**Three-axis delta picking robot for cartons and bags**

**Who needs it**
- Contract packers lifting filled cartons and bags from a belt into crates. They run and repair the robots themselves.

**Work**
- 15 kg payload, gripper included
- 1,600 mm working circle, reached in full over at least 150 mm of height and no deeper than 1,700 mm below the frame's pads
- 30 cycles a minute at full load, 1.2 m across and back
- Places within 1 mm from any direction
- Holds its load when power fails
- No gear damage if a loaded arm runs into the end of its travel

**Fits**
- Existing frame: three legs, 32 mm thick and 250 mm long, every 120°. Each pad takes two M16 on a 260 mm circle, 10° either side of the leg's middle; two pads have a 10 mm dowel there. Nothing may rise above the legs, even in an overrun.
- Grippers to ISO 9409-1-50-4-M6, with a 16 mm hose through the middle
- Existing floor cabinet: three-phase 380 V, 6 kW of motor power. One lead ends in a round 19-contact bayonet plug, one in a 37-pole D-sub.
- At most 150 kg

**Surroundings**
- Dust and splashes, IP55; 5 to 40 °C

**Repair**
- A worn rod joint is renewed on the frame within 15 minutes; the joints need no grease
- A motor change needs no re-teaching of picks

**Business**
- 200 a year
- Build cost at most 9,000 euro without cabinet
- The maker builds packing machines. Tooling money is 25,000 euro in all, and two fitters do all assembly.

## Design

## What 30 cycles ask of the arms

A cycle lasts 2 s: two moves of 0.8 s and two short stops. A smooth 1.2 m move peaks at 0.6 × (π/0.8)² = 9.3 m/s². Platform and half the rods bring the moving mass to about 19 kg.

## A 1.6 m circle under a fixed frame

Three arms swing from a fixed base. Each drives two parallel rods, so the platform stays level without a wrist. Arms travel from 23° up to 71.5° down, and a ball joint allows 41° sideways.

| Choice | At the brief's limits | Verdict |
|---|---|---|
| Rods 1,200 mm | asin(800/1,200) = 41.8° sideways | Joint binds |
| Rods 1,600 mm | Full circle starts 1,620 mm below the pads; 80 mm remain | Too deep |
| **Rods 1,300 mm** | 38.0°; full circle from 1,320 to 1,528 mm | Chosen |
| Arms 450 mm | Full circle over 100 mm of height | Too short |
| **Arms 565 mm** | 207 mm | Chosen |
| Strain-wave gears | Less play, higher price | Only if the 1 mm test fails |
| **Planetary gears** | 1 arcmin × 567 mm = 0.16 mm at an elbow | Chosen |
| Moulded covers | Two moulds for half-metre shells | Beyond the tooling money |
| **Vacuum-formed covers** | Simple tools, 600 pairs a year | Chosen |

## Turning a shoulder

Motor and reducer lie in line with the shoulder axis, so there is no belt to wear.

- **Need:** if one arm took the whole mass on its 0.567 m lever, 19 × √(9.3² + 9.8²) × 0.567 = 145 N m. The arm's own weight and inertia add about 20, the motor's inertia about 30.
- **Motor:** 2 kW, 6.4 N m. Through 38.5:1 at 94% it gives 232 N m rated and 696 peak, at 467°/s.
- **Reducer:** 450 N m continuous, 810 while accelerating.
- **Bearings:** two 90 mm taper roller bearings in the reducer carry the overhung arm; its supplier must confirm their life.
- **Arm:** a 76 × 70 mm carbon tube. Peak torque bends it to 696,000/12,080 = 58 MPa.
- **Brake:** 12 × 38.5 = 462 N m, against 19 × 9.8 × 0.567 = 106 N m of load and at most 20 for the arm's own weight.

## When an arm runs away

An arm at full speed with 15 kg brings an estimated 320 J. Urethane buffers stand 100 mm from the axis, 2.5° beyond each end of travel. At 1,600 N/mm one yields 20 mm and pushes with 32 kN, or 3,200 N m. Most of that stops arm and load directly. It bends the carbon tube to at most 3,200,000/12,080 = 265 MPa, which the tube's supplier must confirm. The reducer's gears pass only what stops the motor, an estimated 1,220 N m at worst. That is too near their emergency rating of 1,350 to count as shown; it must be worked out again from the suppliers' motor inertia and buffer stiffness. The reducer's bearings take most of the buffer's push, which the supplier must confirm.

The lower buffer stands on a ramp of the base, the upper on a block dowelled to the drive plate.

## Joints that pull apart

Each rod end is a half socket on a 26 mm ball. Sprung links between the rods pull the sockets on with 155 N, and 199 N lifts one off. The acetal liner runs dry. Its cup continues 2 mm past the ball's middle as a cylinder, so the rod's force meets a wall square to it and doesn't push the socket off.

The peak force on a ball is estimated at 1,900 N. Where the stud's 12 mm pilot enters the block, 31 mm from the ball's centre, that is up to 1,900 × 31/170 = 347 MPa before notch effect, so the stud is hardened stainless steel. Its strength and fatigue at the 0.5 mm root radius are still to be worked out.

## Pieces and tooling money

Milled from solid, the base would start as a billet of nearly 80 kg. A sand casting needs only a pattern and a core box.

| Piece | Material | Process | What it asks of the shape |
|---|---|---|---|
| Base | A356 | Sand cast, milled | 1° draft, 4.5 mm stock on drive faces, lugs for clamping |
| Mounting flange | S235 | Plasma cut, turned, drilled | Flat ring |
| Connector housing | A356 | Investment cast, milled | 5 mm wall, one side window |
| Drive plate, motor adapter, stop block | 6061 | Milled | What locates each piece is cut in one set-up |
| Shoulder hub, elbow block, platform, yoke | 6061 | Milled | Few clampings |
| Socket | 6061 | Turned, milled | Round head and shank |
| Ball stud | Stainless 420 | Turned, hardened, ground | Hexagon for a spanner |
| Liner, yoke roller | Acetal | Turned | One chucking |
| Carriers, junction plate | 5052 | Laser cut, bent | 3 mm sheet, one bend radius |
| Tub, lid | ABS | Vacuum formed, routed | Tub sides lean 2.6° or more |
| Gaskets | Foam | Laser cut | Flat; squeezed from 2 to 1.3 mm |

Carbon tubes, motors, reducers, buffers, fans and connectors are bought. Where flange and drive plates are dowelled to the base, and the stop block to its drive plate, one hole is round and the other a slot 1 mm longer than wide, so hole spacing there needs no close tolerance.

## Heat and dust under the covers

A closed cover would trap a drive's heat, estimated at 310 W. A 119 mm fan draws air in through slots in the tub's floor and blows it over motor and reducer. The covers are therefore open, and motor, reducer, fan and glands are each sealed.

## Leads from cabinet to motors

No cable runs on an arm. The 19 contacts serve nine phases, three motor earths, six brake wires and the main earth. Signals and fan supply share the D-sub. Motor, encoder and fan cables run down the hollow base. Split glands close round finished cables, so fitters solder nothing on the robot.

## Assembly and repair

1. Bond and pin arms and rods on the bench.
2. Screw flange and drive plates to the base; add reducers and motors.
3. Pull the cables, fit the housing and plug in through its window.
4. Fit the arms, then carriers, fans and covers.
5. Seat the rods on elbows and platform, and pin the spring units between them.

To set zero, a 6 mm gauge pin goes through the drive plate into the hub, 105 mm from the axis. Play of 0.01 mm there means 0.05 mm at the elbow.

## Check against the brief

| Target | Verdict |
|---|---|
| 15 kg, 30 cycles a minute | To be tested; about 195 N m needed, 232 rated |
| Full circle over 150 mm, within 1,700 mm | Met: 207 mm, down to 1,528 mm |
| Within 1 mm from any direction | To be tested; gear play alone may cost 0.6 mm at the circle's edge |
| Holds load without power | Met: 462 N m against about 126 |
| End-of-travel run | To be tested, once the gears' load is worked out. The controller must keep the loaded platform slow enough for the 320 J buffers and the gears' 1,350 N m, and the studs need checking afterwards |
| Below the legs' 250 mm | Met: housing 167 mm, raised elbow 94, about 211 in a loaded overrun |
| Frame and gripper patterns | Met: M16 pairs on 260 mm at ±10°, two 10 mm dowel holes; four M6 on 50 mm |
| 16 mm hose | Met: 20 mm bore |
| 380 V, 6 kW, both plugs | Power met: 3 × 2 kW. Sockets have 19 contacts and 37 poles; the buyer must confirm the bayonet plug's size and both pin layouts |
| 150 kg | Not shown: 133 kg, but a cautious sum of estimates gives 143; suppliers' weights must settle it |
| IP55, 5 to 40 °C | To be tested |
| Joint renewed in 15 minutes | To be tested |
| No grease in the joints | Met: dry liners |
| Motor change without re-teaching | To be tested with the gauge pin |
| 9,000 euro | Not costed, quotes needed before release; planetary gears, the cast base and formed covers serve it |
| 25,000 euro of tooling | Not costed, toolmakers' prices to be asked; formed covers and the sand-cast base serve it |
| Two fitters, 200 a year | To be tested; finished cables serve it |

Another hazard stays open: an overload doesn't unseat the sockets, so in a collision only the drives' torque limit protects the gears, and it can't hold back the motor's own momentum. That gear load must be worked out; above 1,350 N m, the speed must come down or the arm needs an overload release.

design.py (build123d, millimetres) builds the pieces and their assembly, and ends with product, the parts list, where each made piece names the folder of its shop programs. Its other words: bodies: what moves as one, the first standing still; joins: how the copies of a body hold; joints: a tree, each at 0 in the pose drawn; loops: pins that close a linkage; couples: gears, screws, belts and cables; springs: their two ends; cables: drawn only; order: each copy with the way it comes from, and how far; show: about six seconds of the product at work; stands: false if it is held, hung or bolted down; mounted: what a wall, door or bench holds; yearly: how many are made in a year; spec: the ratings, loads, sizes and flows of such a product; drives: what moves each axis; tools: tool points with their payload. Part 1 of 4:

FILE: design.py
"""Three-axis delta picking robot: 1600 mm working circle, 15 kg payload, hung from a frame."""
import functools
import math

from build123d import *


# ---------------------------------------------------------------- linkage
HEADINGS = (180, 300, 60)
SHOULDER_R, ARM_LENGTH, BALL_DROP = 175, 565, 49
ROD_LENGTH, ROD_SPACING, PLATFORM_R = 1300, 142, 68
ARM_UP, ARM_DOWN, ROD_SWING = 23, 71.5, 41
PLATFORM_T = 24
TOOL_BOSS_D, TOOL_BOSS_H = 63, 12  # holds the tool face 4 below the socket heads
ELBOW_R = SHOULDER_R + ARM_LENGTH
ROD_LEAN = math.degrees(math.asin((ELBOW_R - PLATFORM_R) / ROD_LENGTH))
PLATFORM_Z = TOOL_BOSS_H + PLATFORM_T / 2
SHOULDER_Z = PLATFORM_Z + ROD_LENGTH * math.cos(math.radians(ROD_LEAN)) + BALL_DROP

# ---------------------------------------------------------------- threads and screws
PITCH = {3: 0.5, 4: 0.7, 5: 0.8, 6: 1, 8: 1.25, 10: 1.5, 12: 1.75, 16: 2}
CORE = {3: 2.5, 4: 3.3, 5: 4.2, 6: 5, 8: 6.8, 10: 8.5, 12: 10.2, 16: 14}
CLEAR = {3: 3.4, 4: 4.5, 5: 5.5, 6: 6.6, 8: 9, 10: 11, 12: 13.5}
CAP_HEAD = {6: (10, 5), 8: (13, 6), 10: (16, 8), 12: (18, 10)}  # ISO 4762: across, key
M6_NUT = (10, 5.2)  # ISO 4032: across flats, high
BUTTON_HEAD = {3: (5.7, 1.65, 2), 4: (7.6, 2.2, 2.5), 5: (9.5, 2.75, 3), 6: (10.5, 3.3, 4)}  # ISO 7380: across, high, key
FINE = 1.5  # pitch of glands, plugs and the spring cap
LEAD_IN = 0.5
DRILL_POINT = 0.18  # of its diameter, at 140 degrees
# A pilot or a first dowel locates a piece. The dowel that clocks it stands in a slot, which points at the other and is so much longer than wide
SLOT_PLAY = 1
# Gaskets are drawn free, midway between the faces that squeeze them.
GASKET_T, GASKET_FITTED = 1.5, 1.25  # nitrile
FOAM_T, FOAM_FITTED = 2, 1.3  # closed-cell foam, in a rebate

# ---------------------------------------------------------------- base: x toward an arm, z from the shoulder axis
BASE_BOTTOM, BASE_TOP, BASE_FACE, BASE_STEP = -144, 152, 122, -46
BASE_BACK, WING_R, CAST_STOCK, CAST_DRAFT = 64, 22, 4.5, 1  # wing inside the cover
ROOM_FACE, ROOM_STEP, ROOM_BACK, ROOM_R = 93, -10, 50, 10  # cored cable way
LUG_AT, LUG_CENTRE, LUG_R, LUG_TOP, LUG_T, LUG_BLEND = (36, -112), (48, -128), 32, 132, 20, 3  # cast into each wing's hollow, for the screws that clamp the casting
RECESS_SIDE, RECESS_HALF, RECESS_DEPTH, RECESS_R, RECESS_FLOOR_R, RECESS_MOUTH_R = 75, 98, 17, 16, 4, 3
POWER_GLAND, SIGNAL_GLAND, GLAND_THREADS = (-102, 80), (-102, -70), (32, 25)  # split glands, whose holes pass the finished plugs
DOWEL_D, DOWEL_LENGTH, DOWEL_DEPTH, DOWEL_HOLE = 8, 24, 12, 14
PLATE_THREAD, FLANGE_THREAD, BOTTOM_THREAD = 24, 26, 15  # tapped depths in the base
BOTTOM_T, BOTTOM_INSET, BOTTOM_SEAL, BOTTOM_SCREWS = 2, 3, 6, [(107, -36), (107, 85)]

# ---------------------------------------------------------------- mounting flange
FLANGE_D, FLANGE_T, FLANGE_BORE, FLANGE_CHAMFER = 294, 20, 110, 1
SCALLOP_AT, SCALLOP_ANGLE, SCALLOP_R = 158, 25, 22
FLANGE_SCREW_AT, FLANGE_DOWEL_AT, FLANGE_SINK = [(66, -28), (107, 60)], (108, -28), (20, 13)
EARTH_LUG, EARTH_WASHER = 1, 0.7  # one toothed washer bites through the paint, one locks the screw
EARTH_BLOCK_X, EARTH_BLOCK, EARTH_FOOT, EARTH_SPAN, EARTH_WAYS = 67, (14, 30, 20), (12, 60, 2), 46, (0, 9, -9)  # under the housing's window
# Ceiling face: three pads between the lids, each with two M16 threads. The frame meets them with legs 32 thick and 250 long or more,
# which stand clear of the connector boss and both plugs, and leave room for lifting the lids (70) and for the raised elbows:
# 94 at the end of their range, 211 with a buffer squeezed by a loaded overrun.
MOUNT_R, MOUNT_SPREAD, MOUNT_DOWEL_D = 130, 10, 10
# The junction plate carries the motor cables' couplings; a clamp grips the encoder and fan cables against its bent-up back
JUNCTION_BEND, JUNCTION_FRONT, JUNCTION_HALF, JUNCTION_R, JUNCTION_SCREWS = -30, 42, 73, 24, [(-14, -64), (-14, 64)]
GRIP, GRIP_Z, GRIP_SPAN, GRIP_SQUEEZE, GROOVE_WIDTHS = (82, 12, 12), 17, 70, 0.5, (8, 5)
SIGNAL_GROOVES, FAN_GROOVES = (17, 0, -17), (25.5, 8.5, -8.5)
CLINCH_NUT = (7.9, 2, 5.4, 0.9)  # M4: body and shank, each across and high
COUPLING_R, COUPLING_D, COUPLING_LENGTH, COUPLING_TOP, COUPLING_NUT = 22, 23, 45, 18, (27, 4)  # M23

# ---------------------------------------------------------------- connector housing: x toward the plate, z from its foot
HOUSING_TURN = 60  # from the first arm
HOUSING_D, HOUSING_H, HOUSING_WALL, HOUSING_BLEND = 180, 167, 5, 2
FOOT_D, FOOT_T, FOOT_SCREW_R, FOOT_SCREWS, FOOT_THREAD = 216, 5, 100, 8, 13
FOOT_SEAL_D, FOOT_PIN_D, FOOT_PIN_LENGTH, FOOT_PIN_DEPTH, FOOT_PIN_PLAY = 186, 6, 20, 12, 0.1
BOSS_FACE, BOSS_W, BOSS_LOW, BOSS_THREAD = 110, 136, 34, 11
WINDOW_W, WINDOW_LOW, WINDOW_HIGH, WINDOW_R, WINDOW_SEAL = 106, 42, 159, 6, 4
INLET_D, INLET_Z = 50, 116
INLET_FLOOR, INLET_PAD, INLET_PAD_W, INLET_PAD_LOW = 74, 67, 60, 66
INLET_THREAD, INLET_FLAT, INLET_CORNER, INLET_PLAY, INLET_FLANGE, INLET_BACK = 36, 16.3, 9, 0.2, 48, 22  # M36 jam-nut socket, keyed by a flat
HOUSING_EARTH_AT, PANEL_EARTH_AT = (0, 76), (-34, 52)
PANEL_T, PANEL_SCREWS = 2, [(y, z) for y in (-62, 62) for z in (72, 145)]
BOARD_SCREWS = [(y, z) for y in (-49, 49) for z in (67, 115, 152)]
SIGNAL_W, SIGNAL_H, SIGNAL_Z, SIGNAL_PROUD = 74, 19, 103, 4
# D-sub 37 to IEC 60807, under its cap. The cut-out is the standard's for rear mounting: the plug's shell (56.3 x 9.2) goes through
# plate and gasket, and is home when its flange meets the jack screws
DSUB_SHELL, DSUB_CUTOUT = (54.8, 7.9, 2.5), (59.1, 11.4, 3.35)  # wide, high, corner
DSUB_HEIGHT, DSUB_LEAN, DSUB_FRAME, JACK_SPAN, JACK_HEAD = 6.1, 10, (76, 20, 6), 63.5, (5, 3)
BOARD_W, BOARD_LOW, BOARD_HIGH, BOARD_R, BOARD_T, BOARD_GAP, BOARD_HOLE = 105, 62, 157, 5, 1.6, 12, 3.2
# Latching plugs of axes 1 to 3, in the board's own x and y; each encoder's has its own number of poles and fits no other
BOARD_PLUGS, FAN_PLUGS, PLUG_POLES, PLUG_HEIGHT = [(x, 76) for x in (-26, 0, 26)], [(x, 116) for x in (-14, 0, 14)], (7, 8, 9), 7
CELL_Z, CELL_PEG, CELL_PEG_D = 135, (23.2, -6), 2.6  # AA cell holder

# ---------------------------------------------------------------- drive: x toward the elbow, y up, z along the shoulder axis into the cover
PLATE_W, PLATE_H, PLATE_T = 220, 298, 25
PLATE_FRONT = -BASE_STEP
PLATE_BACK = PLATE_FRONT + PLATE_T
PLATE_SCREWS = [(x, s * y) for x, y in ((-92, 60), (-92, 128), (-78, 108)) for s in (-1, 1)]
PLATE_DOWELS, PLATE_SINK, PLATE_TAPS = [(-92, -92), (-92, 92)], (18, 11), 17
# 140 mm flange reducer: pilot, ring of screws and output face
GEAR_PILOT, GEAR_FLANGE_D, GEAR_FLANGE_T, GEAR_SCREW_R, GEAR_SCREWS = 140, 179, 10, 84, 12
OUTPUT_FACE, OUTPUT_PILOT, OUTPUT_SCREW_R, OUTPUT_HOLES = 39, 100, 40, 12
GEAR_REAR, GEAR_SPIGOT, ADAPTER_SCREW_R = 181, 70, 46
RING_D, SUN_DS, PLANET_SPANS = 108, (18, 24), ((147, 161), (117, 137))  # pitch circles of both stages
GEAR_BEARING, GEAR_BEARING_Z, INPUT_BEARING_Z = (90, 125, 23), (63, 112), 165  # taper rollers 32918
CLAMP_D, CLAMP_AT, SEAL_PRESS, SEAL_LIP = 52, (17, 203), 0.2, 0.8
STAGE_RATIOS = [1 + RING_D / sun for sun in SUN_DS]
RATIO = STAGE_RATIOS[0] * STAGE_RATIOS[1]
# 130 mm servo flange: 110 spigot, 4 x M8 on a 145 circle, 22 shaft
MOTOR_SQUARE, MOTOR_CORNER, MOTOR_PILOT, MOTOR_SCREW_R, MOTOR_SHAFT, MOTOR_FLANGE_T = 130, 12, 110, 72.5, 22, 14
MOTOR_BODY, MOTOR_LENGTH, MOTOR_CAP, MOTOR_BEARING_Z = 126, 200, 38, (4, 150)
POWER_PLUG, SIGNAL_PLUG, POWER_PLUG_LENGTH, SIGNAL_PLUG_LENGTH = (0, 86, 150), (-80, 0, 200), 56, 46
POWER_CABLE, SIGNAL_CABLE, PIGTAIL, FAN_CABLE, EARTH_WIRE, CABLE_BEND = 12, 8, 8, 4, 4, 3.3
ADAPTER_T, ADAPTER_RECESS, ADAPTER_SINK, ADAPTER_THREAD = 45, 7, (14, 22), 19
PLUG_D, PLUG_THREAD, PLUG_DRILLED, KEY_WAY = 16, 15, 18, 8
MOTOR_FACE = GEAR_REAR + ADAPTER_T
MOTOR_TORQUE, MOTOR_RPM, GEAR_EFFICIENCY = 6.4, 3000, 0.94
# The lower buffer stands on a ramp of the base, the upper on a block of the drive plate; both have room to bulge to 64 beside the plate.
BUFFER_D, BUFFER_H, BUFFER_EDGE, BUFFER_M, BUFFER_STUD, BUFFER_AT, BUFFER_Z, OVERRUN = 50, 50, 2, 10, 12, 100, 14, 2.5
BUFFER_THREAD, RAMP_END, RAMP_SPAN = BUFFER_STUD + 3, -14, (70, 130)
STOP_SPAN, STOP_FRONT, STOP_R, STOP_SCREWS, STOP_DOWELS = (20, 126), -12, 3, [(20, 125), (-8, 114)], [(55, 138), (-2, 138)]
STOP_DOWEL_D, STOP_DOWEL_PRESS, STOP_DOWEL_LENGTH, STOP_DOWEL_HOLE = 10, 0.01, 35, 18  # m6, shut in between two blind holes
# Mastering: with the tub off, a 6 mm gauge pin goes through the drive plate into the hub when the arm is level.
ZERO_AT, ZERO_D, ZERO_DEPTH = (100, 33), 6, 9

# ---------------------------------------------------------------- upper arm, in the drive's frame
HUB_D, HUB_HALF, HUB_BLOCK, HUB_BLEND, COLLAR_D, COLLAR_END = 128, 43, 76, 10, 84, 141
HUB_POCKET, HUB_FLOOR, HUB_BORE, HUB_SOCKET_FLOOR = 104, 19, 50, 70
STRIKER_END, STRIKER_R = 128, 2  # the collar's half toward the drive plate is square, for the buffers
TUBE_PIN_X, TUBE_PIN_D, TUBE_PIN_LENGTH, PIN_PLAY = (116, 566), 6, 12, 0.02  # clock hub and elbow to the tube
CAP_D, CAP_T, CAP_SPIGOT, CAP_SCREW_R, CAP_SCREWS, CAP_THREAD = 126, 3, 4, 58, 4, 10
ARM_TUBE_D, ARM_TUBE_BORE, BOND = 76, 70, 0.1
ELBOW_START, ELBOW_END, ELBOW_SCREW_X, ELBOW_SINK = 532, 582, 548, 13.5
ELBOW_FLOOR, INSERT_BORE, INSERT_LENGTH = 576, 50, 40
BLOCK_HALF, FOOT_BELOW, FOOT_BEHIND, FOOT_CHAMFER, FOOT_BLEND = 40, 14, 14, 3, 10
LOCK_AT = 21

# ---------------------------------------------------------------- ball joints and rods: z from the ball's centre
BALL_D, NECK_D, NECK_END, NECK_R, STUD_COLLAR_D, STUD_COLLAR_TOP, STUD_HEX = 26, 12, 16, 2, 20, 20, 17
STUD_PILOT_D, STUD_PILOT, STUD_THREAD, STUD_RELIEF = 12, 23, 16, (7.8, 2.5)
STUD_ROOT_R = 0.5  # between pilot and collar; it lies within the lead-in of the seat
STUD_SEAT = ROD_SPACING / 2 - BLOCK_HALF
HEAD_D, SHANK_D, SHANK_END, HEAD_BLEND, MOUTH_R = 40, 24, 75, 6, 20.5
CUP_LIP = 2  # the cup runs on past the ball's equator as a cylinder, which takes the rod's force without pushing the socket off
SPIGOT_LENGTH, SPIGOT_BORE, SPIGOT_DEPTH = 40, 13, 44
LINER_D, LINER_PRESS, LINER_RUN = 33, 0.08, 0.09  # the seat is turned wide, as pressing closes it to a running fit; the ball keeps the liner on its shoulder
SEAT_STEPS = [(LINER_D, 7), (26, 12.3), (17, 14.5)]  # across, deep
ROD_D, ROD_BORE = 23, 19
ROD_PIN_D, ROD_PIN_LENGTH, ROD_PIN_AT = 3, 22, 20  # clocks a socket to its rod

# ---------------------------------------------------------------- spring unit: x from the first pivot to the second
PIVOT_AT, PIVOT_FLAT, PIVOT_FLAT_LENGTH, PIVOT_RUNOUT = 58, 11, 14, 6
YOKE_T, YOKE_GAP, YOKE_W, YOKE_THROAT, YOKE_BACK, YOKE_RADII = 14, 25, 37, 23, 33, (4, 8, 6)  # radii: throat, back, eye
PIVOT_D, PIVOT_SHOULDER, ROLLER_D, ROLLER_FLANGE, ROLLER_PRESS = 6, 8, 9, (12, 1.4), 0.06
BARREL_D, BARREL_LENGTH, BARREL_CHAMFER = 30, 66, 2
BARREL_BORE, BARREL_FLOOR, BARREL_THREAD, STUB_LENGTH, STUB_RELIEF = 24, 4, 12, 9.5, (4.6, 1.6)
SLEEVE_D, SLEEVE_SKIRT, SLEEVE_LENGTH, SLEEVE_NOSE, SLEEVE_LOCK_Z = 35, 13, 21, (25, 6), -7
SLEEVE_RELIEF, PULL_D, PULL_RUN, PULL_HEAD, PULL_SLOT = (30.5, 2.65), 10, 0.04, (23.6, 4), (1.5, 2)
SPRING_D, SPRING_WIRE, SPRING_COILS, SPRING_FITTED, SPRING_FREE = 23, 2.4, 13, 56, 108
SPRING_TOP = YOKE_BACK + BARREL_LENGTH
# From the yoke on the cap's nose to the spring shut
SPRING_TRAVEL = [SPRING_TOP + SLEEVE_LENGTH - SLEEVE_SKIRT + YOKE_BACK - ROD_SPACING, SPRING_FITTED - (SPRING_COILS + 3) * SPRING_WIRE]
PULL_LENGTH = ROD_SPACING - YOKE_BACK - (SPRING_TOP - SPRING_FITTED)

# ---------------------------------------------------------------- platform
PLATFORM_FACE, PLATFORM_WAIST, PLATFORM_CORNER, PLATFORM_CHAMFER = 82, 26, 3, 2
TOOL_R, TOOL_RECESS, TOOL_PIN, TOOL_THREAD, HOSE_BORE = 25, (31.5, 6), (6, 8), 12, 20  # ISO 9409-1-50-4-M6

# ---------------------------------------------------------------- covers: x from the end wall to the nose, z from the seam
SEAM_Z, SEAM_GAP, COVER_HALF, COVER_LENGTH, COVER_T = 72, 0.5, 156, 518, 3
COVER_TAPER, NOSE_CROWN, NOSE_CORNER = 0.025, 0.26, 0.36  # in plan: per mm of length, and as shares of the half width
END_R, COVER_GAP, NOTCH_R, OPENING_R = 8, 1, 11, 3
# Control rows of the wall's curve: height at the end wall, and how far side and nose stand in from the seam.
LID_ROWS = ((0, 0, 0), (44, 2, 9), (86, 3, 30), (97, 16, 36), (97, 92, 200))
TUB_ROWS = ((0, 0, 0), (111, 6, 5), (210, 8, 36), (227, 9, 48), (227, 70, 125))
LID_DRAFT, TUB_DRAFT = 1, 2.6  # of the end walls; the tub's sides lean as much, to leave its raised tool
LID_FALL, TUB_FALL = 20, 18  # by so much each is shallower at the nose
LID_POCKETS = [(38, 134, 67.5), (154, -131, 62.5), (434, 119, 54.5), (434, -119, 54.5)]  # x, y, floor
POCKET_D, POCKET_R, POCKET_MOUTH, POCKET_DRAFT = 16, 3, 5, 4
TUB_SCREWS = [(x, y) for x in (44, 370) for y in (-40, 40)]
# A steel sleeve is glued into each screw hole. The screw clamps it to its standoff; the cover only lies on its flange,
# in a bed of glue that takes up the formed wall's scatter
BUSH_D, BUSH_HOLE, BUSH_PROUD, BUSH_BED, BUSH_FLANGE_D, BUSH_FLANGE_T = 8.4, 8.5, 0.2, 0.5, 14, 1
BUSH_NECK = BUSH_BED + COVER_T + BUSH_PROUD
# Raised strips under the tub, each with two slots: the fan draws air in at three and blows it over motor and reducer and out at four.
STRIP, STRIP_R, STRIP_PITCH, STRIP_BLENDS, OUTLETS_AT, OUTLETS, INLETS = (36, 120, 4), 12, 40, (5, 2), 132, 4, 3
VENT_SLOT, VENT_SPACING = (100, 8), 14
FAN_AT, FAN_W, FAN_T, FAN_BORE, FAN_HUB, FAN_HOLES, FAN_SINK = 298, 119, 32, 114, 50, 105, 9
FAN_COUPLING_AT, FAN_COUPLING, FAN_NUT, FAN_PLUG = (160, 11.5), (8, 15, 30), (13, 4), (7, 32)  # M8, in a rib of the tub's carrier
# A band glued inside the tub's rim laps the seam and locates the lid
BAND_T, BAND_BELOW, BAND_ABOVE, BAND_PLAY, BAND_RADII, BAND_FLAT, BAND_ENDS = 2, 14, 4, (0.8, 1.5), (285, 47), 3, (10, 120)
TUB_SLOPE = math.degrees(math.atan(TUB_FALL / COVER_LENGTH))
# Carriers of lid and tub
CARRIER_T, CARRIER_BEND, CARRIER_EAR, EAR_ROOT = 3, 4, 9, 44
CARRIER_HALF = MOTOR_SQUARE / 2 - CARRIER_BEND
CARRIER_RIB, CARRIER_LEG, CARRIER_SCREWS, CARRIER_SCREW_AT = 20, 27, (-40, 40), 17
LID_CARRIER_Z, LID_CARRIER_LENGTH, TUB_CARRIER_LENGTH = 38, 411, 347
LID_RIBS, TUB_RIBS = {1: [(52, 363)], -1: [(52, 96), (148, 363)]}, {1: [(10, 326)], -1: [(10, 326)]}
LID_WINDOWS, TUB_WINDOW, FAN_WINDOW = [(30, 145, 56, 9), (180, 355, 56, 9)], (26, 178, 92, 9), (112, 96, 36)  # from, to, wide, corner
STANDOFF_HOLE, TUB_STANDOFF = 7.1, 4
TUB_LIFT = TUB_STANDOFF - CARRIER_T + BUSH_PROUD  # the formed floor hangs free of its carrier
# Both carriers are propped on the motor adapter: the lid's by two pillars, the tub's by two legs of its ribs
PROP_Z, PROP_THREAD, PILLAR_X, PILLAR_STUD, LEG_Y, LEG_W, LEG_EDGE, LEG_R = 192, 12, 40, 10, -44, 30, 10, 4

UP = (Align.CENTER, Align.CENTER, Align.MIN)
DOWN = (Align.CENTER, Align.CENTER, Align.MAX)
THIRDS = (0, 120, 240)
SIDES = (1, -1)


# ================================================================ layout
def polar(radius, angle):
    return radius * math.cos(math.radians(angle)), radius * math.sin(math.radians(angle))


def circle_of(radius, count, start=0):
    return [polar(radius, start + 360 * i / count) for i in range(count)]


def turned_by(point, angle):
    c, s = polar(1, angle)
    return point[0] * c - point[1] * s, point[0] * s + point[1] * c


def thrice(points):
    return [turned_by(p, a) for a in THIRDS for p in points]


def stop_frame(angle, side):
    """Origin on the seat of the buffer that an arm at this angle meets with its top (1) or underside (-1), z toward the arm."""
    return Rot(0, 0, angle) * Pos(BUFFER_AT, side * BUFFER_SEAT, BUFFER_Z) * Rot(90 * side, 0, 0)


FLANGE_SCREWS = thrice(FLANGE_SCREW_AT)
FLANGE_DOWELS = thrice([FLANGE_DOWEL_AT])[:2]
MOUNT_HOLES = thrice([polar(MOUNT_R, s * MOUNT_SPREAD) for s in SIDES])
MOUNT_DOWELS = circle_of(MOUNT_R, 3)[1:]
# The two places under the boss, which no driver reaches, take the housing's locating pins.
FOOT_HOLES = circle_of(FOOT_SCREW_R, FOOT_SCREWS, 180 / FOOT_SCREWS)
FOOT_PINS, FOOT_BOLTS = [FOOT_HOLES[0], FOOT_HOLES[-1]], FOOT_HOLES[1:-1]
COUPLINGS = circle_of(COUPLING_R, 3, -120)
JACKS = [(s * JACK_SPAN / 2, 0) for s in SIDES]
EARTH_HOLES = [(EARTH_BLOCK_X, s * EARTH_SPAN / 2) for s in SIDES]
GRIP_SCREWS = [(s * GRIP_SPAN / 2, 0) for s in SIDES]
# Place, width and depth of each groove of the cable clamp
GROOVES = [(-y, wide, cable - GRIP_SQUEEZE) for places, wide, cable in zip((SIGNAL_GROOVES, FAN_GROOVES), GROOVE_WIDTHS, (SIGNAL_CABLE, FAN_CABLE)) for y in places]
GEAR_HOLES = circle_of(GEAR_SCREW_R, GEAR_SCREWS, 180 / GEAR_SCREWS)
OUTPUT_DOWEL, *OUTPUT_SCREWS = circle_of(OUTPUT_SCREW_R, OUTPUT_HOLES, 180)
HUB_LOCATORS = [(0, 0), OUTPUT_DOWEL]  # the reducer's pilot centres the hub, and its dowel clocks it
CAP_HOLES = circle_of(CAP_SCREW_R, CAP_SCREWS, 180 / CAP_SCREWS)
ADAPTER_HOLES, MOTOR_HOLES = circle_of(ADAPTER_SCREW_R, 4, 45), circle_of(MOTOR_SCREW_R, 4, 45)
BUFFER_SEAT, STOP_UP, STOP_DOWN = COLLAR_D / 2 + BUFFER_H, ARM_UP + OVERRUN, -ARM_DOWN - OVERRUN
UPPER_STOP, LOWER_STOP = stop_frame(STOP_UP, 1), stop_frame(STOP_DOWN, -1)
DRIVE_ON_BASE = Pos(SHOULDER_R, 0, 0) * Rot(90, 0, 0)
TOOL_HOLES = circle_of(TOOL_R, 4, 45)
CARRIER_R = CARRIER_BEND + CARRIER_T
CARRIER_X = PLATE_T + CARRIER_R
GRIP_SEAT = Plane((JUNCTION_BEND - CARRIER_R, 0, GRIP_Z), (0, -1, 0), (-1, 0, 0)).location
FAN_COUPLING_SEAT = Pos(FAN_COUPLING_AT[0], -CARRIER_HALF - CARRIER_R, FAN_COUPLING_AT[1]) * Rot(-90, 0, 0)
SLEEVE_LOCK = Pos(0, SLEEVE_D / 2, SLEEVE_LOCK_Z) * Rot(-90, 0, 0)
# Heights of the carriers' root bends above the shoulder axis
LID_BEND_Z = SEAM_Z + LID_CARRIER_Z + CARRIER_R
TUB_BEND_Z = SEAM_Z - SEAM_GAP - TUB_ROWS[-1][0] + CARRIER_X * TUB_FALL / COVER_LENGTH + COVER_T + (CARRIER_R + TUB_LIFT) / math.cos(math.radians(TUB_SLOPE))
LID_CARRIER_HOLES = [(x, LID_BEND_Z + CARRIER_SCREW_AT) for x in CARRIER_SCREWS]
TUB_CARRIER_HOLES = [(x, TUB_BEND_Z + CARRIER_SCREW_AT) for x in CARRIER_SCREWS]
STANDOFFS = [(x - CARRIER_X, y) for x, y, _ in LID_POCKETS]
TUB_STANDOFFS = [(x - CARRIER_X, y) for x, y in TUB_SCREWS]
FAN_X = FAN_AT - CARRIER_X
FAN_CORNERS = [(x * FAN_HOLES / 2, y * FAN_HOLES / 2) for x in SIDES for y in SIDES]
FAN_SEATS = [Pos(FAN_X + x, y, -CARRIER_R) * Rot(180, 0, 0) for x, y in FAN_CORNERS]
STRIPS = [(middle - CARRIER_X + (i - (count - 1) / 2) * STRIP_PITCH, 0) for middle, count in ((OUTLETS_AT, OUTLETS), (FAN_AT, INLETS)) for i in range(count)]
PROP_X, PILLAR_LENGTH = PROP_Z - PLATE_FRONT - CARRIER_X, SEAM_Z + LID_CARRIER_Z - MOTOR_SQUARE / 2
PILLAR_HOLES = [(PROP_X, s * PILLAR_X) for s in SIDES]
LEG_HOLE = turned_by((PROP_X, LEG_Y - TUB_BEND_Z), -TUB_SLOPE)
PILLAR_SEATS = [Pos(s * PILLAR_X, MOTOR_SQUARE / 2, PROP_Z - GEAR_REAR) * Rot(-90, 0, 0) for s in SIDES]
LEG_SEATS = [Pos(s * MOTOR_SQUARE / 2, LEG_Y, PROP_Z - GEAR_REAR) * Rot(0, 90 * s, 0) for s in SIDES]
ELBOW_SCREW_WAYS = (0, -90, 180)
INSERT_HOLES = [Rot(0, 0, way) * Plane.YZ.offset(ARM_TUBE_BORE / 2 - BOND).location * Pos(0, ELBOW_FLOOR - ELBOW_SCREW_X) for way in (0, 90, 180)]
INSERT_PIN_HOLE = INSERT_HOLES[0] * Pos(0, ELBOW_SCREW_X - TUBE_PIN_X[1])


# ================================================================ features
def half_section(*points):
    """Half of a round piece's section, from (radius, z) points."""
    with BuildSketch(Plane.XZ) as section:
        Polygon(*points, align=None)
    return section.sketch


def hole(d, depth):
    """Down from each current location."""
    Cylinder(d / 2, depth, align=DOWN, mode=Mode.SUBTRACT)


def seat(d, depth, lead=LEAD_IN):
    """A bore that something fits, with its lead-in."""
    hole(d, depth)
    Cone(d / 2, d / 2 + lead, lead, align=DOWN, mode=Mode.SUBTRACT)


def slot_plan(d, locators):
    """The slot for the second of two locators."""
    (x0, y0), (x1, y1) = locators
    with BuildSketch() as plan:
        with Locations((x1, y1)):
            SlotCenterToCenter(SLOT_PLAY, d, rotation=math.degrees(math.atan2(y1 - y0, x1 - x0)))
    return plan.sketch


def dowel_slot(d, locators, mouth, floor):
    """The room of that slot between two heights, with a lead-in at its mouth."""
    with BuildPart() as slot:
        for wide, z in ((d + 2 * LEAD_IN, mouth), (d, mouth + math.copysign(LEAD_IN, floor - mouth)), (d, floor)):
            with BuildSketch(Plane.XY.offset(z)):
                add(slot_plan(wide, locators))
        loft(ruled=True)
    return slot.part


def drilled_for(d, depth):
    return depth + 3 * PITCH[d]


def tapped(d, depth):
    hole(d, depth)
    hole(CORE[d], drilled_for(d, depth))


def key_socket(across, top, depth):
    with BuildSketch(Plane.XY.offset(top)) as socket:
        RegularPolygon(across / 2, 6, major_radius=False)
    extrude(socket.sketch, -depth, mode=Mode.SUBTRACT)


def hexagon(across, high):
    with BuildSketch() as plan:
        RegularPolygon(across / 2, 6, major_radius=False)
    extrude(plan.sketch, high)


def pinwheel(face, step, back, tip_r, corner_r=0):
    """Plan of the base: three faces, each with a step and a wing."""
    wing = (back, -(face + back / 2) / math.cos(math.radians(30)))
    with BuildSketch() as plan:
        Polygon(*thrice([wing, (back, step), (face, step)]), align=None)
        corners = plan.vertices().sort_by_distance((0, 0, 0))
        near = [v for v in corners if math.dist((v.X, v.Y), (0, 0)) < math.hypot(*wing) - 1]
        fillet([v for v in corners if v not in near], tip_r)
        if corner_r:
            fillet([plan.vertices().sort_by_distance(v)[0] for v in near], corner_r)
    return plan.sketch


def room_plan():
    return pinwheel(ROOM_FACE, ROOM_STEP, ROOM_BACK, ROOM_R, ROOM_R)


def base_room(low, high):
    with BuildPart() as room:
        with BuildSketch(Plane.XY.offset(low)):
            add(room_plan())
        extrude(amount=high - low, dir=(0, 0, 1))
        with Locations(*[(x, y, LUG_TOP) for x, y in thrice([LUG_CENTRE])]):
            hole(2 * LUG_R, LUG_T)
        fillet([e for e in room.edges(Select.NEW) if e.geom_type == GeomType.LINE or e.radius < LUG_R], LUG_BLEND)
    return room.part


def bottom_rebate():
    return pinwheel(ROOM_FACE + BOTTOM_SEAL, ROOM_STEP - BOTTOM_SEAL, ROOM_BACK + BOTTOM_SEAL, ROOM_R + BOTTOM_SEAL, ROOM_R)


def casting_plan():
    return pinwheel(BASE_FACE + CAST_STOCK, BASE_STEP - CAST_STOCK, BASE_BACK + CAST_STOCK, WING_R, ROOM_R)


def bottom_plan():
    return pinwheel(BASE_FACE - BOTTOM_INSET, BASE_STEP + BOTTOM_INSET, BASE_BACK - BOTTOM_INSET, WING_R - CAST_STOCK, BOTTOM_INSET)


def ramp_plan():
    """What the lower buffer's seat takes off the base, in the drive's frame."""
    with BuildSketch() as plan:
        Polygon(*[turned_by((along, side), STOP_DOWN) for along, side in ((RAMP_SPAN[0], -BUFFER_SEAT), (RAMP_SPAN[1], -BUFFER_SEAT),
                                                                          (RAMP_SPAN[1], -HUB_HALF), (RAMP_SPAN[0], -HUB_HALF))], align=None)
    return plan.sketch


# ================================================================ base and what stands on it
def make_base():
    height = BASE_TOP - BASE_BOTTOM
    with BuildPart() as base:
        extrude(casting_plan(), BASE_TOP, dir=(0, 0, 1), taper=CAST_DRAFT)
        extrude(mirror(casting_plan(), Plane.XY, mode=Mode.PRIVATE), -BASE_BOTTOM, dir=(0, 0, -1), taper=CAST_DRAFT)
        add(base_room(BASE_BOTTOM, BASE_TOP), mode=Mode.SUBTRACT)
        with Locations(*at(thrice([LUG_AT]), LUG_TOP)):
            hole(CLEAR[6], LUG_T)
        with BuildSketch(Plane.XY.offset(BASE_BOTTOM)):
            add(bottom_rebate())
        extrude(amount=FOAM_FITTED, both=True, mode=Mode.SUBTRACT)
        for angle in THIRDS:
            face = Plane(Rot(0, 0, angle) * Plane.YZ.offset(BASE_FACE).location)
            with BuildSketch(Plane.XY.rotated((0, 0, angle))):
                with Locations((BASE_FACE, 0)):
                    Rectangle(2 * CAST_STOCK, 2 * FLANGE_D, align=(Align.MIN, Align.CENTER))
                with Locations((BASE_BACK, BASE_STEP)):
                    Rectangle(BASE_FACE, FLANGE_D, align=(Align.MIN, Align.MAX))
            extrude(amount=height, both=True, mode=Mode.SUBTRACT)
            # Recess that clears the hub
            with BuildPart(mode=Mode.SUBTRACT) as recess:
                with BuildSketch(face):
                    RectangleRounded(2 * RECESS_SIDE, 2 * RECESS_HALF, RECESS_R)
                extrude(amount=-RECESS_DEPTH)
                fillet(recess.faces().sort_by(Axis(face.origin, face.z_dir))[0].edges(), RECESS_FLOOR_R)
            middles = [(e, face.to_local_coords(e.center())) for e in base.edges()]
            fillet([e for e, m in middles if abs(m.Z) < 0.01 and abs(m.X) < RECESS_SIDE + 1 and abs(m.Y) < RECESS_HALF + 1], RECESS_MOUTH_R)
            with Locations(face.offset(BASE_BACK - BASE_FACE)):
                for gland, d in zip((POWER_GLAND, SIGNAL_GLAND), GLAND_THREADS):
                    with Locations(gland):
                        hole(d, BASE_BACK - ROOM_BACK + 1)
            with Locations(Rot(0, 0, angle) * Pos(SHOULDER_R, BASE_STEP, 0) * Rot(90, 0, 0)):
                with Locations(*PLATE_SCREWS):
                    tapped(10, PLATE_THREAD)
                with Locations(*PLATE_DOWELS):
                    seat(DOWEL_D, DOWEL_HOLE)
            drive = Rot(0, 0, angle) * DRIVE_ON_BASE
            with BuildSketch(Plane(drive).offset(RAMP_END)):
                add(ramp_plan())
            extrude(amount=PLATE_FRONT - RAMP_END, mode=Mode.SUBTRACT)
            with Locations(drive * LOWER_STOP):
                tapped(BUFFER_M, BUFFER_THREAD)
        with Locations((0, 0, BASE_TOP)):
            with Locations(*FLANGE_SCREWS):
                tapped(12, FLANGE_THREAD)
            with Locations(*FLANGE_DOWELS):
                seat(DOWEL_D, DOWEL_HOLE)
        with Locations(*[Pos(x, y, BASE_BOTTOM) * Rot(180, 0, 0) for x, y in thrice(BOTTOM_SCREWS)]):
            tapped(6, BOTTOM_THREAD)
    return base.part


def make_bottom_plate():
    with BuildPart() as plate:
        with BuildSketch():
            add(bottom_plan())
            with Locations(*thrice(BOTTOM_SCREWS)):
                Circle(CLEAR[6] / 2, mode=Mode.SUBTRACT)
        extrude(amount=BOTTOM_T)
    return plate.part


def make_bottom_gasket():
    with BuildPart() as gasket:
        with BuildSketch():
            add(bottom_rebate())
            add(room_plan(), mode=Mode.SUBTRACT)
        extrude(amount=FOAM_T, dir=(0, 0, 1))
    return gasket.part


def make_mounting_flange():
    with BuildPart() as flange:
        Cylinder(FLANGE_D / 2, FLANGE_T, align=UP)
        Cylinder(FLANGE_BORE / 2, FLANGE_T, align=UP, mode=Mode.SUBTRACT)
        with PolarLocations(SCALLOP_AT, 3, SCALLOP_ANGLE):
            Hole(SCALLOP_R)
        chamfer(flange.edges().filter_by(GeomType.CIRCLE), FLANGE_CHAMFER)
        with Locations(*at(FLANGE_DOWELS[:1], 0, FLIP)):
            seat(DOWEL_D, FLANGE_T)
        add(dowel_slot(DOWEL_D, FLANGE_DOWELS, 0, FLANGE_T), mode=Mode.SUBTRACT)
        with Locations((0, 0, FLANGE_T)):
            with Locations(*FLANGE_SCREWS):
                hole(CLEAR[12], FLANGE_T)
                hole(*FLANGE_SINK)
            with Locations(*MOUNT_HOLES):
                hole(16, FLANGE_T)
            with Locations(*MOUNT_DOWELS):
                seat(MOUNT_DOWEL_D, FLANGE_T)
            with Locations(*[turned_by(p, HOUSING_TURN) for p in FOOT_BOLTS + JUNCTION_SCREWS]):
                tapped(5, FOOT_THREAD)
            with Locations(*[turned_by(p, HOUSING_TURN) for p in FOOT_PINS]):
                seat(FOOT_PIN_D, FOOT_PIN_DEPTH + 1)
            with Locations(*[turned_by(p, HOUSING_TURN) for p in EARTH_HOLES]):
                tapped(6, FOOT_THREAD)
    return flange.part


def junction_web():
    with BuildSketch() as web:
        with Locations((JUNCTION_BEND, 0)):
            Rectangle(JUNCTION_FRONT - JUNCTION_BEND, 2 * JUNCTION_HALF, align=(Align.MIN, Align.CENTER))
        fillet(web.vertices().group_by(Axis.X)[-1], JUNCTION_R)
        with Locations(*COUPLINGS):
            Circle(COUPLING_D / 2 + INLET_PLAY, mode=Mode.SUBTRACT)
        with Locations(*JUNCTION_SCREWS):
            Circle(CLEAR[5] / 2, mode=Mode.SUBTRACT)
    return web.sketch


def make_junction_plate():
    """Bridges the flange's bore; of the carriers' sheet, and bent with their tools"""
    with BuildPart() as plate:
        extrude(junction_web(), CARRIER_T)
        with BuildSketch(Plane((JUNCTION_BEND, 0, CARRIER_R), (-1, 0, 0), (0, 1, 0))):
            add(bent_leg(90, CARRIER_RIB))
        extrude(amount=JUNCTION_HALF, both=True)
        with Locations(GRIP_SEAT):
            with Locations(*GRIP_SCREWS):
                hole(CLINCH_NUT[2], CARRIER_T)
    return plate.part


def make_cable_clamp():
    """z = 0 lies on the junction plate; each groove is a little shallower than its cable"""
    with BuildPart() as clamp:
        Box(*GRIP, align=UP)
        with BuildSketch(Plane.XZ):
            for x, wide, depth in GROOVES:
                with Locations((x, 0)):
                    SlotOverall(2 * depth, wide, rotation=90)
        extrude(amount=GRIP[1], both=True, mode=Mode.SUBTRACT)
        with Locations(*GRIP_SCREWS):
            Hole(CLEAR[4] / 2)
    return clamp.part


def make_cable_coupling(thread, top, length, cable):
    """Keyed panel coupling at the end of a cable; z = 0 is the face that bears on the sheet."""
    r = thread / 2
    with BuildPart() as coupling:
        revolve(half_section((0, top), (r, top), (r, 0), (r + 2, 0), (r + 2, -4), (r, -4), (r, 8 - length), (cable / 2 + 1.5, -length),
                             (cable / 2, -length), (cable / 2, 6 - length), (0, 6 - length)), Axis.Z)
    return coupling.part


def housing_outside():
    with BuildPart() as outside:
        Cylinder(HOUSING_D / 2, HOUSING_H, align=UP)
        Cylinder(FOOT_D / 2, FOOT_T, align=UP)
        fillet(outside.edges().filter_by(GeomType.CIRCLE).filter_by_position(Axis.Z, FOOT_T, FOOT_T).sort_by(SortBy.RADIUS)[0], HOUSING_BLEND)
        with Locations((0, 0, BOSS_LOW)):
            Box(BOSS_FACE, BOSS_W, HOUSING_H - BOSS_LOW, align=(Align.MIN, Align.CENTER, Align.MIN))
        fillet(outside.edges().filter_by(GeomType.CIRCLE).filter_by_position(Axis.Z, BOSS_LOW, BOSS_LOW), HOUSING_BLEND)
    return outside.part


def housing_room():
    with BuildPart() as room:
        Cylinder(HOUSING_D / 2 - HOUSING_WALL, HOUSING_H - HOUSING_WALL, align=UP)
        # Pad that carries the power socket and the housing's earth screw
        with Locations((0, INLET_PAD, INLET_PAD_LOW)):
            Box(INLET_PAD_W, HOUSING_D, HOUSING_H, align=(Align.CENTER, Align.MIN, Align.MIN), mode=Mode.SUBTRACT)
        fillet([e for e in room.edges() if e.center().Z > 0 and len([f for f in room.faces() if e in f.edges()]) == 2], HOUSING_BLEND)
    return room.part


def window_plan(margin=0):
    with BuildSketch() as plan:
        with Locations((0, (WINDOW_LOW + WINDOW_HIGH) / 2)):
            RectangleRounded(WINDOW_W + 2 * margin, WINDOW_HIGH - WINDOW_LOW + 2 * margin, WINDOW_R + margin)
    return plan.sketch


def inlet_plan(margin=0):
    """The power socket's neck with its flat."""
    with BuildSketch() as plan:
        Circle(INLET_THREAD / 2 + margin)
        with Locations((INLET_FLAT + margin, 0)):
            Rectangle(INLET_THREAD, INLET_THREAD, align=(Align.MIN, Align.CENTER), mode=Mode.SUBTRACT)
        fillet(plan.vertices().group_by(Axis.X)[-1], INLET_CORNER + margin)
    return plan.sketch


def make_connector_housing():
    with BuildPart() as housing:
        add(housing_outside())
        add(housing_room(), mode=Mode.SUBTRACT)
        with BuildSketch(Plane.YZ):
            add(window_plan())
        extrude(amount=BOSS_FACE, mode=Mode.SUBTRACT)
        with BuildSketch(Plane.YZ.offset(BOSS_FACE)):
            add(window_plan(WINDOW_SEAL))
        extrude(amount=-FOAM_FITTED, mode=Mode.SUBTRACT)
        with Locations(Pos(0, HOUSING_D / 2, INLET_Z) * Rot(-90, 0, 0)):
            hole(INLET_D, HOUSING_D / 2 - INLET_FLOOR)
        with BuildSketch(Plane(Pos(0, INLET_FLOOR, INLET_Z) * Rot(-90, 0, 0))):
            add(inlet_plan(INLET_PLAY))
        extrude(amount=INLET_PAD - INLET_FLOOR, mode=Mode.SUBTRACT)
        with Locations(Pos(*HOUSING_EARTH_AT, INLET_PAD_LOW) * Rot(180, 0, 0)):
            tapped(6, FOOT_THREAD)
        # The foot bears on the flange metal to metal, round the gasket's rebate.
        with Locations(Rot(180, 0, 0)):
            hole(FOOT_SEAL_D, FOAM_FITTED)
        with Locations(Plane.YZ.offset(BOSS_FACE)):
            with Locations(*PANEL_SCREWS):
                tapped(4, BOSS_THREAD)
        with Locations(*[(x, y, FOOT_T) for x, y in FOOT_BOLTS]):
            hole(CLEAR[5], FOOT_T)
        with Locations(*[Pos(x, y, 0) * Rot(180, 0, 0) for x, y in FOOT_PINS]):
            seat(FOOT_PIN_D + FOOT_PIN_PLAY, FOOT_T)
    return housing.part


def make_housing_gasket():
    with BuildPart() as gasket:
        with BuildSketch():
            Circle(FOOT_SEAL_D / 2)
            Circle(HOUSING_D / 2 - HOUSING_WALL, mode=Mode.SUBTRACT)
        extrude(amount=FOAM_T)
    return gasket.part

def dsub_plan(wide, high, corner):
    """A D of these sizes over its corners, wide side up."""
    past_corner = corner / math.tan(math.radians(45 - DSUB_LEAN / 2)) - corner
    with BuildSketch() as plan:
        Trapezoid(wide + 2 * past_corner, high, 90 - DSUB_LEAN, rotation=180)
        fillet(plan.vertices(), corner)
    return plan.sketch


def dsub_cutout():
    with BuildSketch() as cutout:
        add(dsub_plan(*DSUB_CUTOUT))
        with Locations(*JACKS):
            Circle(BOARD_HOLE / 2)
    return cutout.sketch


def make_connector_plate():
    with BuildPart() as plate:
        with BuildSketch():
            with Locations((0, (BOSS_LOW + HOUSING_H) / 2)):
                RectangleRounded(BOSS_W, HOUSING_H - BOSS_LOW, 1)
            with Locations(*PANEL_SCREWS):
                Circle(CLEAR[4] / 2, mode=Mode.SUBTRACT)
            with Locations(*BOARD_SCREWS):
                Circle(CLEAR[3] / 2, mode=Mode.SUBTRACT)
            with Locations((0, SIGNAL_Z)):
                add(dsub_cutout(), mode=Mode.SUBTRACT)
            with Locations(PANEL_EARTH_AT):
                Circle(6 / 2, mode=Mode.SUBTRACT)
        extrude(amount=PANEL_T)
    return plate.part


def make_plate_gasket():
    with BuildPart() as gasket:
        with BuildSketch():
            add(window_plan(WINDOW_SEAL))
            add(window_plan(), mode=Mode.SUBTRACT)
        extrude(amount=FOAM_T)
    return gasket.part


def make_encoder_board():
    """Leads the signal socket to three encoder plugs and three fan plugs, earths the screens and carries the backup cell"""
    with BuildPart() as board:
        with BuildSketch():
            with Locations((0, (BOARD_LOW + BOARD_HIGH) / 2)):
                RectangleRounded(BOARD_W, BOARD_HIGH - BOARD_LOW, BOARD_R)
            with Locations(*BOARD_SCREWS, *[(x, SIGNAL_Z) for x, _ in JACKS]):
                Circle(BOARD_HOLE / 2, mode=Mode.SUBTRACT)
            with Locations(*[(s * CELL_PEG[0], CELL_Z + s * CELL_PEG[1]) for s in SIDES]):
                Circle(CELL_PEG_D / 2, mode=Mode.SUBTRACT)
        extrude(amount=BOARD_T)
    return board.part


def make_signal_socket():
    """Sealed 37-pole D-sub; z = 0 is the face of its frame, which two jack screws draw onto the gasket."""
    depth = BOARD_GAP - GASKET_FITTED
    with BuildPart() as socket:
        extrude(dsub_plan(*DSUB_SHELL), DSUB_HEIGHT)
        Box(*DSUB_FRAME, align=DOWN)
        Box(56, 10, depth, align=DOWN)
        with Locations(*JACKS):
            Cylinder(3, depth, align=DOWN)
            Cylinder(BOARD_HOLE / 2 - 0.05, depth + BOARD_T + 1, align=DOWN)
            hole(3, 6.5)
    return socket.part


def make_signal_gasket():
    with BuildPart() as gasket:
        with BuildSketch():
            Rectangle(*DSUB_FRAME[:2])
            add(dsub_cutout(), mode=Mode.SUBTRACT)
        extrude(amount=GASKET_T)
    return gasket.part


def make_jack_screw():
    """Holds the socket, and takes the plug's locking screw."""
    with BuildPart() as screw:
        revolve(half_section(*shank(3, 8), (0, 0)), Axis.Z)
        hexagon(*JACK_HEAD)
        with Locations((0, 0, JACK_HEAD[1])):
            hole(3, JACK_HEAD[1] - 0.5)
    return screw.part


def make_signal_cap():
    """Pushed onto the socket's shell until the cabinet's plug goes on."""
    with BuildPart() as cap:
        Box(SIGNAL_W, SIGNAL_H, SIGNAL_PROUD, align=UP)
        with BuildSketch():
            add(dsub_plan(*DSUB_SHELL))
            with Locations(*JACKS):
                Circle(JACK_HEAD[0] * 0.6)
        extrude(amount=JACK_HEAD[1] + 0.1, mode=Mode.SUBTRACT)
    return cap.part


def make_power_socket():
    """Round bayonet socket with 18 poles for the three motor cables and one for the main earth, put in from inside with its leads on; z = 0 is the inlet's floor."""
    seal = INLET_PAD - INLET_FLOOR - GASKET_FITTED
    with BuildPart() as socket:
        with BuildSketch(Plane.XY.offset(seal)):
            add(inlet_plan())
        extrude(amount=5 - seal)
        revolve(half_section((0, 14), (15, 14), (15, seal), (INLET_FLANGE / 2, seal), (INLET_FLANGE / 2, seal - 3), (15, seal - 3), (15, -INLET_BACK), (0, -INLET_BACK)), Axis.Z)
    return socket.part


def make_socket_nut():
    """Turned from the front by its four slots."""
    with BuildPart() as nut:
        Cylinder(INLET_D / 2 - 2, 4, align=UP)
        Hole(INLET_THREAD / 2)
        with Locations((0, 0, 4)):
            with PolarLocations(INLET_D / 2 - 2, 4):
                Box(6, 4, 2, align=DOWN, mode=Mode.SUBTRACT)
    return nut.part


def make_board_spacer():
    with BuildPart() as spacer:
        with BuildSketch():
            RegularPolygon(2.75, 6, major_radius=False)
            Circle(1.5, mode=Mode.SUBTRACT)
        extrude(amount=BOARD_GAP)
    return spacer.part


def make_earth_lug():
    with BuildPart() as lug:
        Cylinder(6, EARTH_LUG, align=UP)
        Box(14, 5, EARTH_LUG, align=(Align.MIN, Align.CENTER, Align.MIN))
        with Locations((10, 0, 0)):
            Box(8, 5, 5, align=(Align.MIN, Align.CENTER, Align.MIN))
        Hole(3.2)
    return lug.part


def make_earth_block():
    """Its ways are one piece of brass with its foot; the wires are pushed in from above."""
    with BuildPart() as block:
        Box(*EARTH_FOOT, align=UP)
        with Locations(*[(0, y) for _, y in EARTH_HOLES]):
            Hole(CLEAR[6] / 2)
        Box(*EARTH_BLOCK, align=UP)
        with Locations(*[(0, y, EARTH_BLOCK[2]) for y in EARTH_WAYS]):
            hole(EARTH_WIRE, 4)
    return block.part


def make_gland(thread, across, high, ways):
    """Its halves close round the cables; ways: place and diameter of each."""
    with BuildPart() as gland:
        revolve(half_section((0, -12), (thread / 2, -12), (thread / 2, 0), (across / 2 - 1, 0), (across / 2 - 1, high - 3), (across / 2 - 4, high), (0, high)), Axis.Z)
        hexagon(across, 8)
        for y, cable in ways:
            with Locations((0, y)):
                Hole(cable / 2)
    return gland.part


# ================================================================ drives
def make_drive_plate():
    with BuildPart() as plate:
        Box(PLATE_W, PLATE_H, PLATE_T, align=UP)
        with Locations((0, 0, PLATE_T)):
            seat(GEAR_PILOT, PLATE_T, 1)
            with Locations(*GEAR_HOLES, *LID_CARRIER_HOLES, *TUB_CARRIER_HOLES):
                tapped(6, PLATE_TAPS)
            with Locations(*PLATE_SCREWS):
                hole(CLEAR[10], PLATE_T)
                hole(*PLATE_SINK)
            with Locations(PLATE_DOWELS[0]):
                seat(DOWEL_D, PLATE_T)
            # The slot is opened up behind its dowel, for a short cutter
            with Locations(PLATE_DOWELS[1]):
                hole(CLEAR[10], PLATE_T - DOWEL_HOLE)
                with Locations((0, 0, DOWEL_HOLE - PLATE_T)):
                    Cone(0, CLEAR[10] / 2, DRILL_POINT * CLEAR[10], align=DOWN, mode=Mode.SUBTRACT)
            with Locations(*STOP_SCREWS):
                hole(10, PLATE_T)
            with Locations(ZERO_AT):
                seat(ZERO_D, PLATE_T)
        with Locations(*at(STOP_DOWELS, 0, FLIP)):
            seat(STOP_DOWEL_D, STOP_DOWEL_HOLE)
        add(dowel_slot(DOWEL_D, PLATE_DOWELS, 0, DOWEL_HOLE), mode=Mode.SUBTRACT)
    return plate.part


def stop_plan():
    near, far = [turned_by((along, BUFFER_SEAT), STOP_UP) for along in STOP_SPAN]
    with BuildSketch() as plan:
        Polygon(near, far, (far[0], PLATE_H / 2), (near[0], PLATE_H / 2), align=None)
        fillet(plan.vertices(), STOP_R)
    return plan.sketch


def make_stop_block():
    """Carries the upper buffer; in the drive's frame"""
    with BuildPart() as block:
        with BuildSketch(Plane.XY.offset(STOP_FRONT)):
            add(stop_plan())
        extrude(amount=PLATE_FRONT - STOP_FRONT)
        with Locations(*[Pos(x, y, STOP_FRONT) * Rot(180, 0, 0) for x, y in STOP_SCREWS]):
            hole(CLEAR[10], PLATE_FRONT - STOP_FRONT)
            hole(*PLATE_SINK)
        # The round hole lies behind the buffer, and takes most of the blow.
        with Locations((*STOP_DOWELS[0], PLATE_FRONT)):
            seat(STOP_DOWEL_D, STOP_DOWEL_HOLE)
        add(dowel_slot(STOP_DOWEL_D, STOP_DOWELS, PLATE_FRONT, PLATE_FRONT - STOP_DOWEL_HOLE), mode=Mode.SUBTRACT)
        with Locations(UPPER_STOP):
            tapped(BUFFER_M, BUFFER_THREAD)
    return block.part


def make_stop_buffer():
    """z = 0 is its steel foot."""
    r = BUFFER_D / 2
    with BuildPart() as buffer:
        revolve(half_section(*shank(BUFFER_M, BUFFER_STUD), (r, 0), (r, BUFFER_H - BUFFER_EDGE), (r - BUFFER_EDGE, BUFFER_H), (0, BUFFER_H)), Axis.Z)
    return buffer.part


def make_reducer_case():
    pilot, bore, rim, rear = GEAR_PILOT / 2, GEAR_BEARING[1] / 2, PLATE_BACK + GEAR_FLANGE_T, GEAR_REAR
    front, back = GEAR_BEARING_Z[0] + GEAR_BEARING[2], GEAR_BEARING_Z[1] - GEAR_BEARING[2]
    with BuildPart() as case:
        revolve(half_section((bore, 52), (pilot - 1, 52), (pilot - 0.01, 53), (pilot - 0.01, PLATE_BACK), (GEAR_FLANGE_D / 2, PLATE_BACK),
                             (GEAR_FLANGE_D / 2, rim), (pilot, rim), (pilot, 116), (65, 121), (65, rear), (GEAR_SPIGOT / 2 - 0.01, rear),
                             (GEAR_SPIGOT / 2 - 0.01, rear + 3), (30, rear + 3), (30, INPUT_BEARING_Z + 15), (34, INPUT_BEARING_Z + 15),
                             (34, INPUT_BEARING_Z), (30, INPUT_BEARING_Z), (30, 163), (RING_D / 2, 163), (RING_D / 2, GEAR_BEARING_Z[1] + 1),
                             (bore, GEAR_BEARING_Z[1] + 1), (bore, back), (58, back), (58, front), (bore, front)), Axis.Z)
        with Locations(*[(x, y, rim) for x, y in GEAR_HOLES]):
            hole(CLEAR[6], GEAR_FLANGE_T)
        with Locations(*[(x, y, rear) for x, y in ADAPTER_HOLES]):
            hole(8, 15)
    return case.part


def planet_r(stage):
    return (RING_D + SUN_DS[stage]) / 4


def make_reducer_output():
    """Output flange and carrier of the second stage."""
    pilot, journal, (front, back) = OUTPUT_PILOT / 2 - 0.01, GEAR_BEARING[0] / 2, GEAR_BEARING_Z
    low, high = PLANET_SPANS[1]
    with BuildPart() as output:
        revolve(half_section((0, OUTPUT_FACE + 8), (25, OUTPUT_FACE + 8), (25, OUTPUT_FACE), (pilot - 0.5, OUTPUT_FACE), (pilot, OUTPUT_FACE + 0.5),
                             (pilot, front), (journal, front), (journal, back), (pilot, back), (pilot, low - 1), (22, low - 1), (22, 70), (0, 70)), Axis.Z)
        with Locations(*[(x, y, low - 1) for x, y in circle_of(planet_r(1), 3)]):
            Cylinder(8, high - low + 1, align=UP)
        with Locations(*[Pos(x, y, OUTPUT_FACE) * Rot(180, 0, 0) for x, y in (OUTPUT_DOWEL, *OUTPUT_SCREWS)]):
            hole(8, 19)
    return output.part


def make_reducer_carrier():
    """Carrier of the first stage, with the second sun."""
    (low, high), (sun_low, sun_high) = PLANET_SPANS
    with BuildPart() as carrier:
        revolve(half_section((0, sun_low), (SUN_DS[1] / 2, sun_low), (SUN_DS[1] / 2, sun_high + 0.1), (44, sun_high + 0.1), (44, low - 0.1), (0, low - 0.1)), Axis.Z)
        with Locations(*[(x, y, low - 1) for x, y in circle_of(planet_r(0), 3, 60)]):
            Cylinder(8, high - low + 1.1, align=UP)
            with Locations((0, 0, high - low + 1.1)):
                Cylinder(11, 1.4, align=UP)
    return carrier.part


def make_planet(stage):
    """Drawn at its pitch circle, without teeth."""
    low, high = PLANET_SPANS[stage]
    with BuildPart() as planet:
        Cylinder((RING_D - SUN_DS[stage]) / 4 - 0.05, high - low, align=UP)
        Hole(8)
    return planet.part


def make_reducer_input():
    """First sun and the slit hub that grips the motor shaft."""
    low, (screw_x, screw_z), bore = PLANET_SPANS[0][0], CLAMP_AT, MOTOR_SHAFT / 2
    with BuildPart() as hub:
        revolve(half_section((0, low), (SUN_DS[0] / 2, low), (SUN_DS[0] / 2, 163), (23, 163), (23, INPUT_BEARING_Z), (20, INPUT_BEARING_Z),
                             (20, INPUT_BEARING_Z + 15), (23, INPUT_BEARING_Z + 15), (23, screw_z - 9), (CLAMP_D / 2, screw_z - 9),
                             (CLAMP_D / 2, screw_z + 9), (bore + 0.5, screw_z + 9), (bore, screw_z + 8.5), (bore, 174), (0, 174)), Axis.Z)
        with Locations((0, 0, screw_z - 16)):
            Box(CLAMP_D, 2, 30, align=(Align.MIN, Align.CENTER, Align.MIN), mode=Mode.SUBTRACT)
        with Locations(Pos(screw_x, CLAMP_D / 2, screw_z) * Rot(-90, 0, 0)):
            hole(10.6, CLAMP_D / 2 - 7)
            hole(CLEAR[6], CLAMP_D / 2)
            hole(6, CLAMP_D)
    return hub.part


def make_taper_cup():
    _, outside, width = GEAR_BEARING
    with BuildPart() as cup:
        revolve(half_section((59, 5), (outside / 2, 5), (outside / 2, width), (54, width)), Axis.Z)
    return cup.part


def make_taper_cone():
    """With its rollers."""
    bore, _, width = GEAR_BEARING
    with BuildPart() as cone:
        revolve(half_section((bore / 2, 0), (55, 0), (55, 5), (58.96, 5), (53.96, width), (bore / 2, width)), Axis.Z)
    return cone.part


def make_lip_seal(bore, outside, width):
    """Drawn free: its rim and its lip are pressed in when it is fitted."""
    a, b = bore / 2, outside / 2 + SEAL_PRESS
    with BuildPart() as seal:
        revolve(half_section((a + 1, 0), (b, 0), (b, width), (b - 2, width), (b - 2, 2), (a + 3, 2), (a + 3, width - 1), (a + 1, width - 1), (a - SEAL_LIP, width - 3)), Axis.Z)
    return seal.part


def make_ring(bore, outside, width):
    with BuildPart() as ring:
        Cylinder(outside / 2, width, align=UP)
        Hole(bore / 2)
    return ring.part


def make_race(bore, outside, width, inner):
    """One ring of a ball bearing; the balls go with the outer."""
    parting = bore + 0.32 * (outside - bore)
    return make_ring(bore, parting, width) if inner else make_ring(parting + 0.06, outside, width)


def make_motor_adapter():
    with BuildPart() as adapter:
        with BuildSketch():
            RectangleRounded(MOTOR_SQUARE, MOTOR_SQUARE, MOTOR_CORNER)
        extrude(amount=ADAPTER_T)
        with Locations(Rot(180, 0, 0)):
            seat(GEAR_SPIGOT, ADAPTER_T)
        with Locations((0, 0, ADAPTER_T)):
            seat(MOTOR_PILOT, ADAPTER_RECESS)
            with Locations(*ADAPTER_HOLES):
                hole(CLEAR[8], ADAPTER_T)
                hole(*ADAPTER_SINK)
            with Locations(*MOTOR_HOLES):
                tapped(8, ADAPTER_THREAD)
        with Locations(*PILLAR_SEATS, *LEG_SEATS):
            tapped(6, PROP_THREAD)
        # Way to the clamping screw
        with Locations(Pos(CLAMP_AT[0], MOTOR_SQUARE / 2, CLAMP_AT[1] - GEAR_REAR) * Rot(-90, 0, 0)):
            hole(PLUG_D, PLUG_THREAD)
            hole(PLUG_D - FINE, PLUG_DRILLED)
            hole(KEY_WAY, MOTOR_SQUARE / 2)
    return adapter.part


def make_access_plug():
    with BuildPart() as plug:
        Cylinder(PLUG_D / 2, 12, align=DOWN)
        Cylinder(10.5, 3, align=UP)
        key_socket(8, 3, 7.5)
    return plug.part
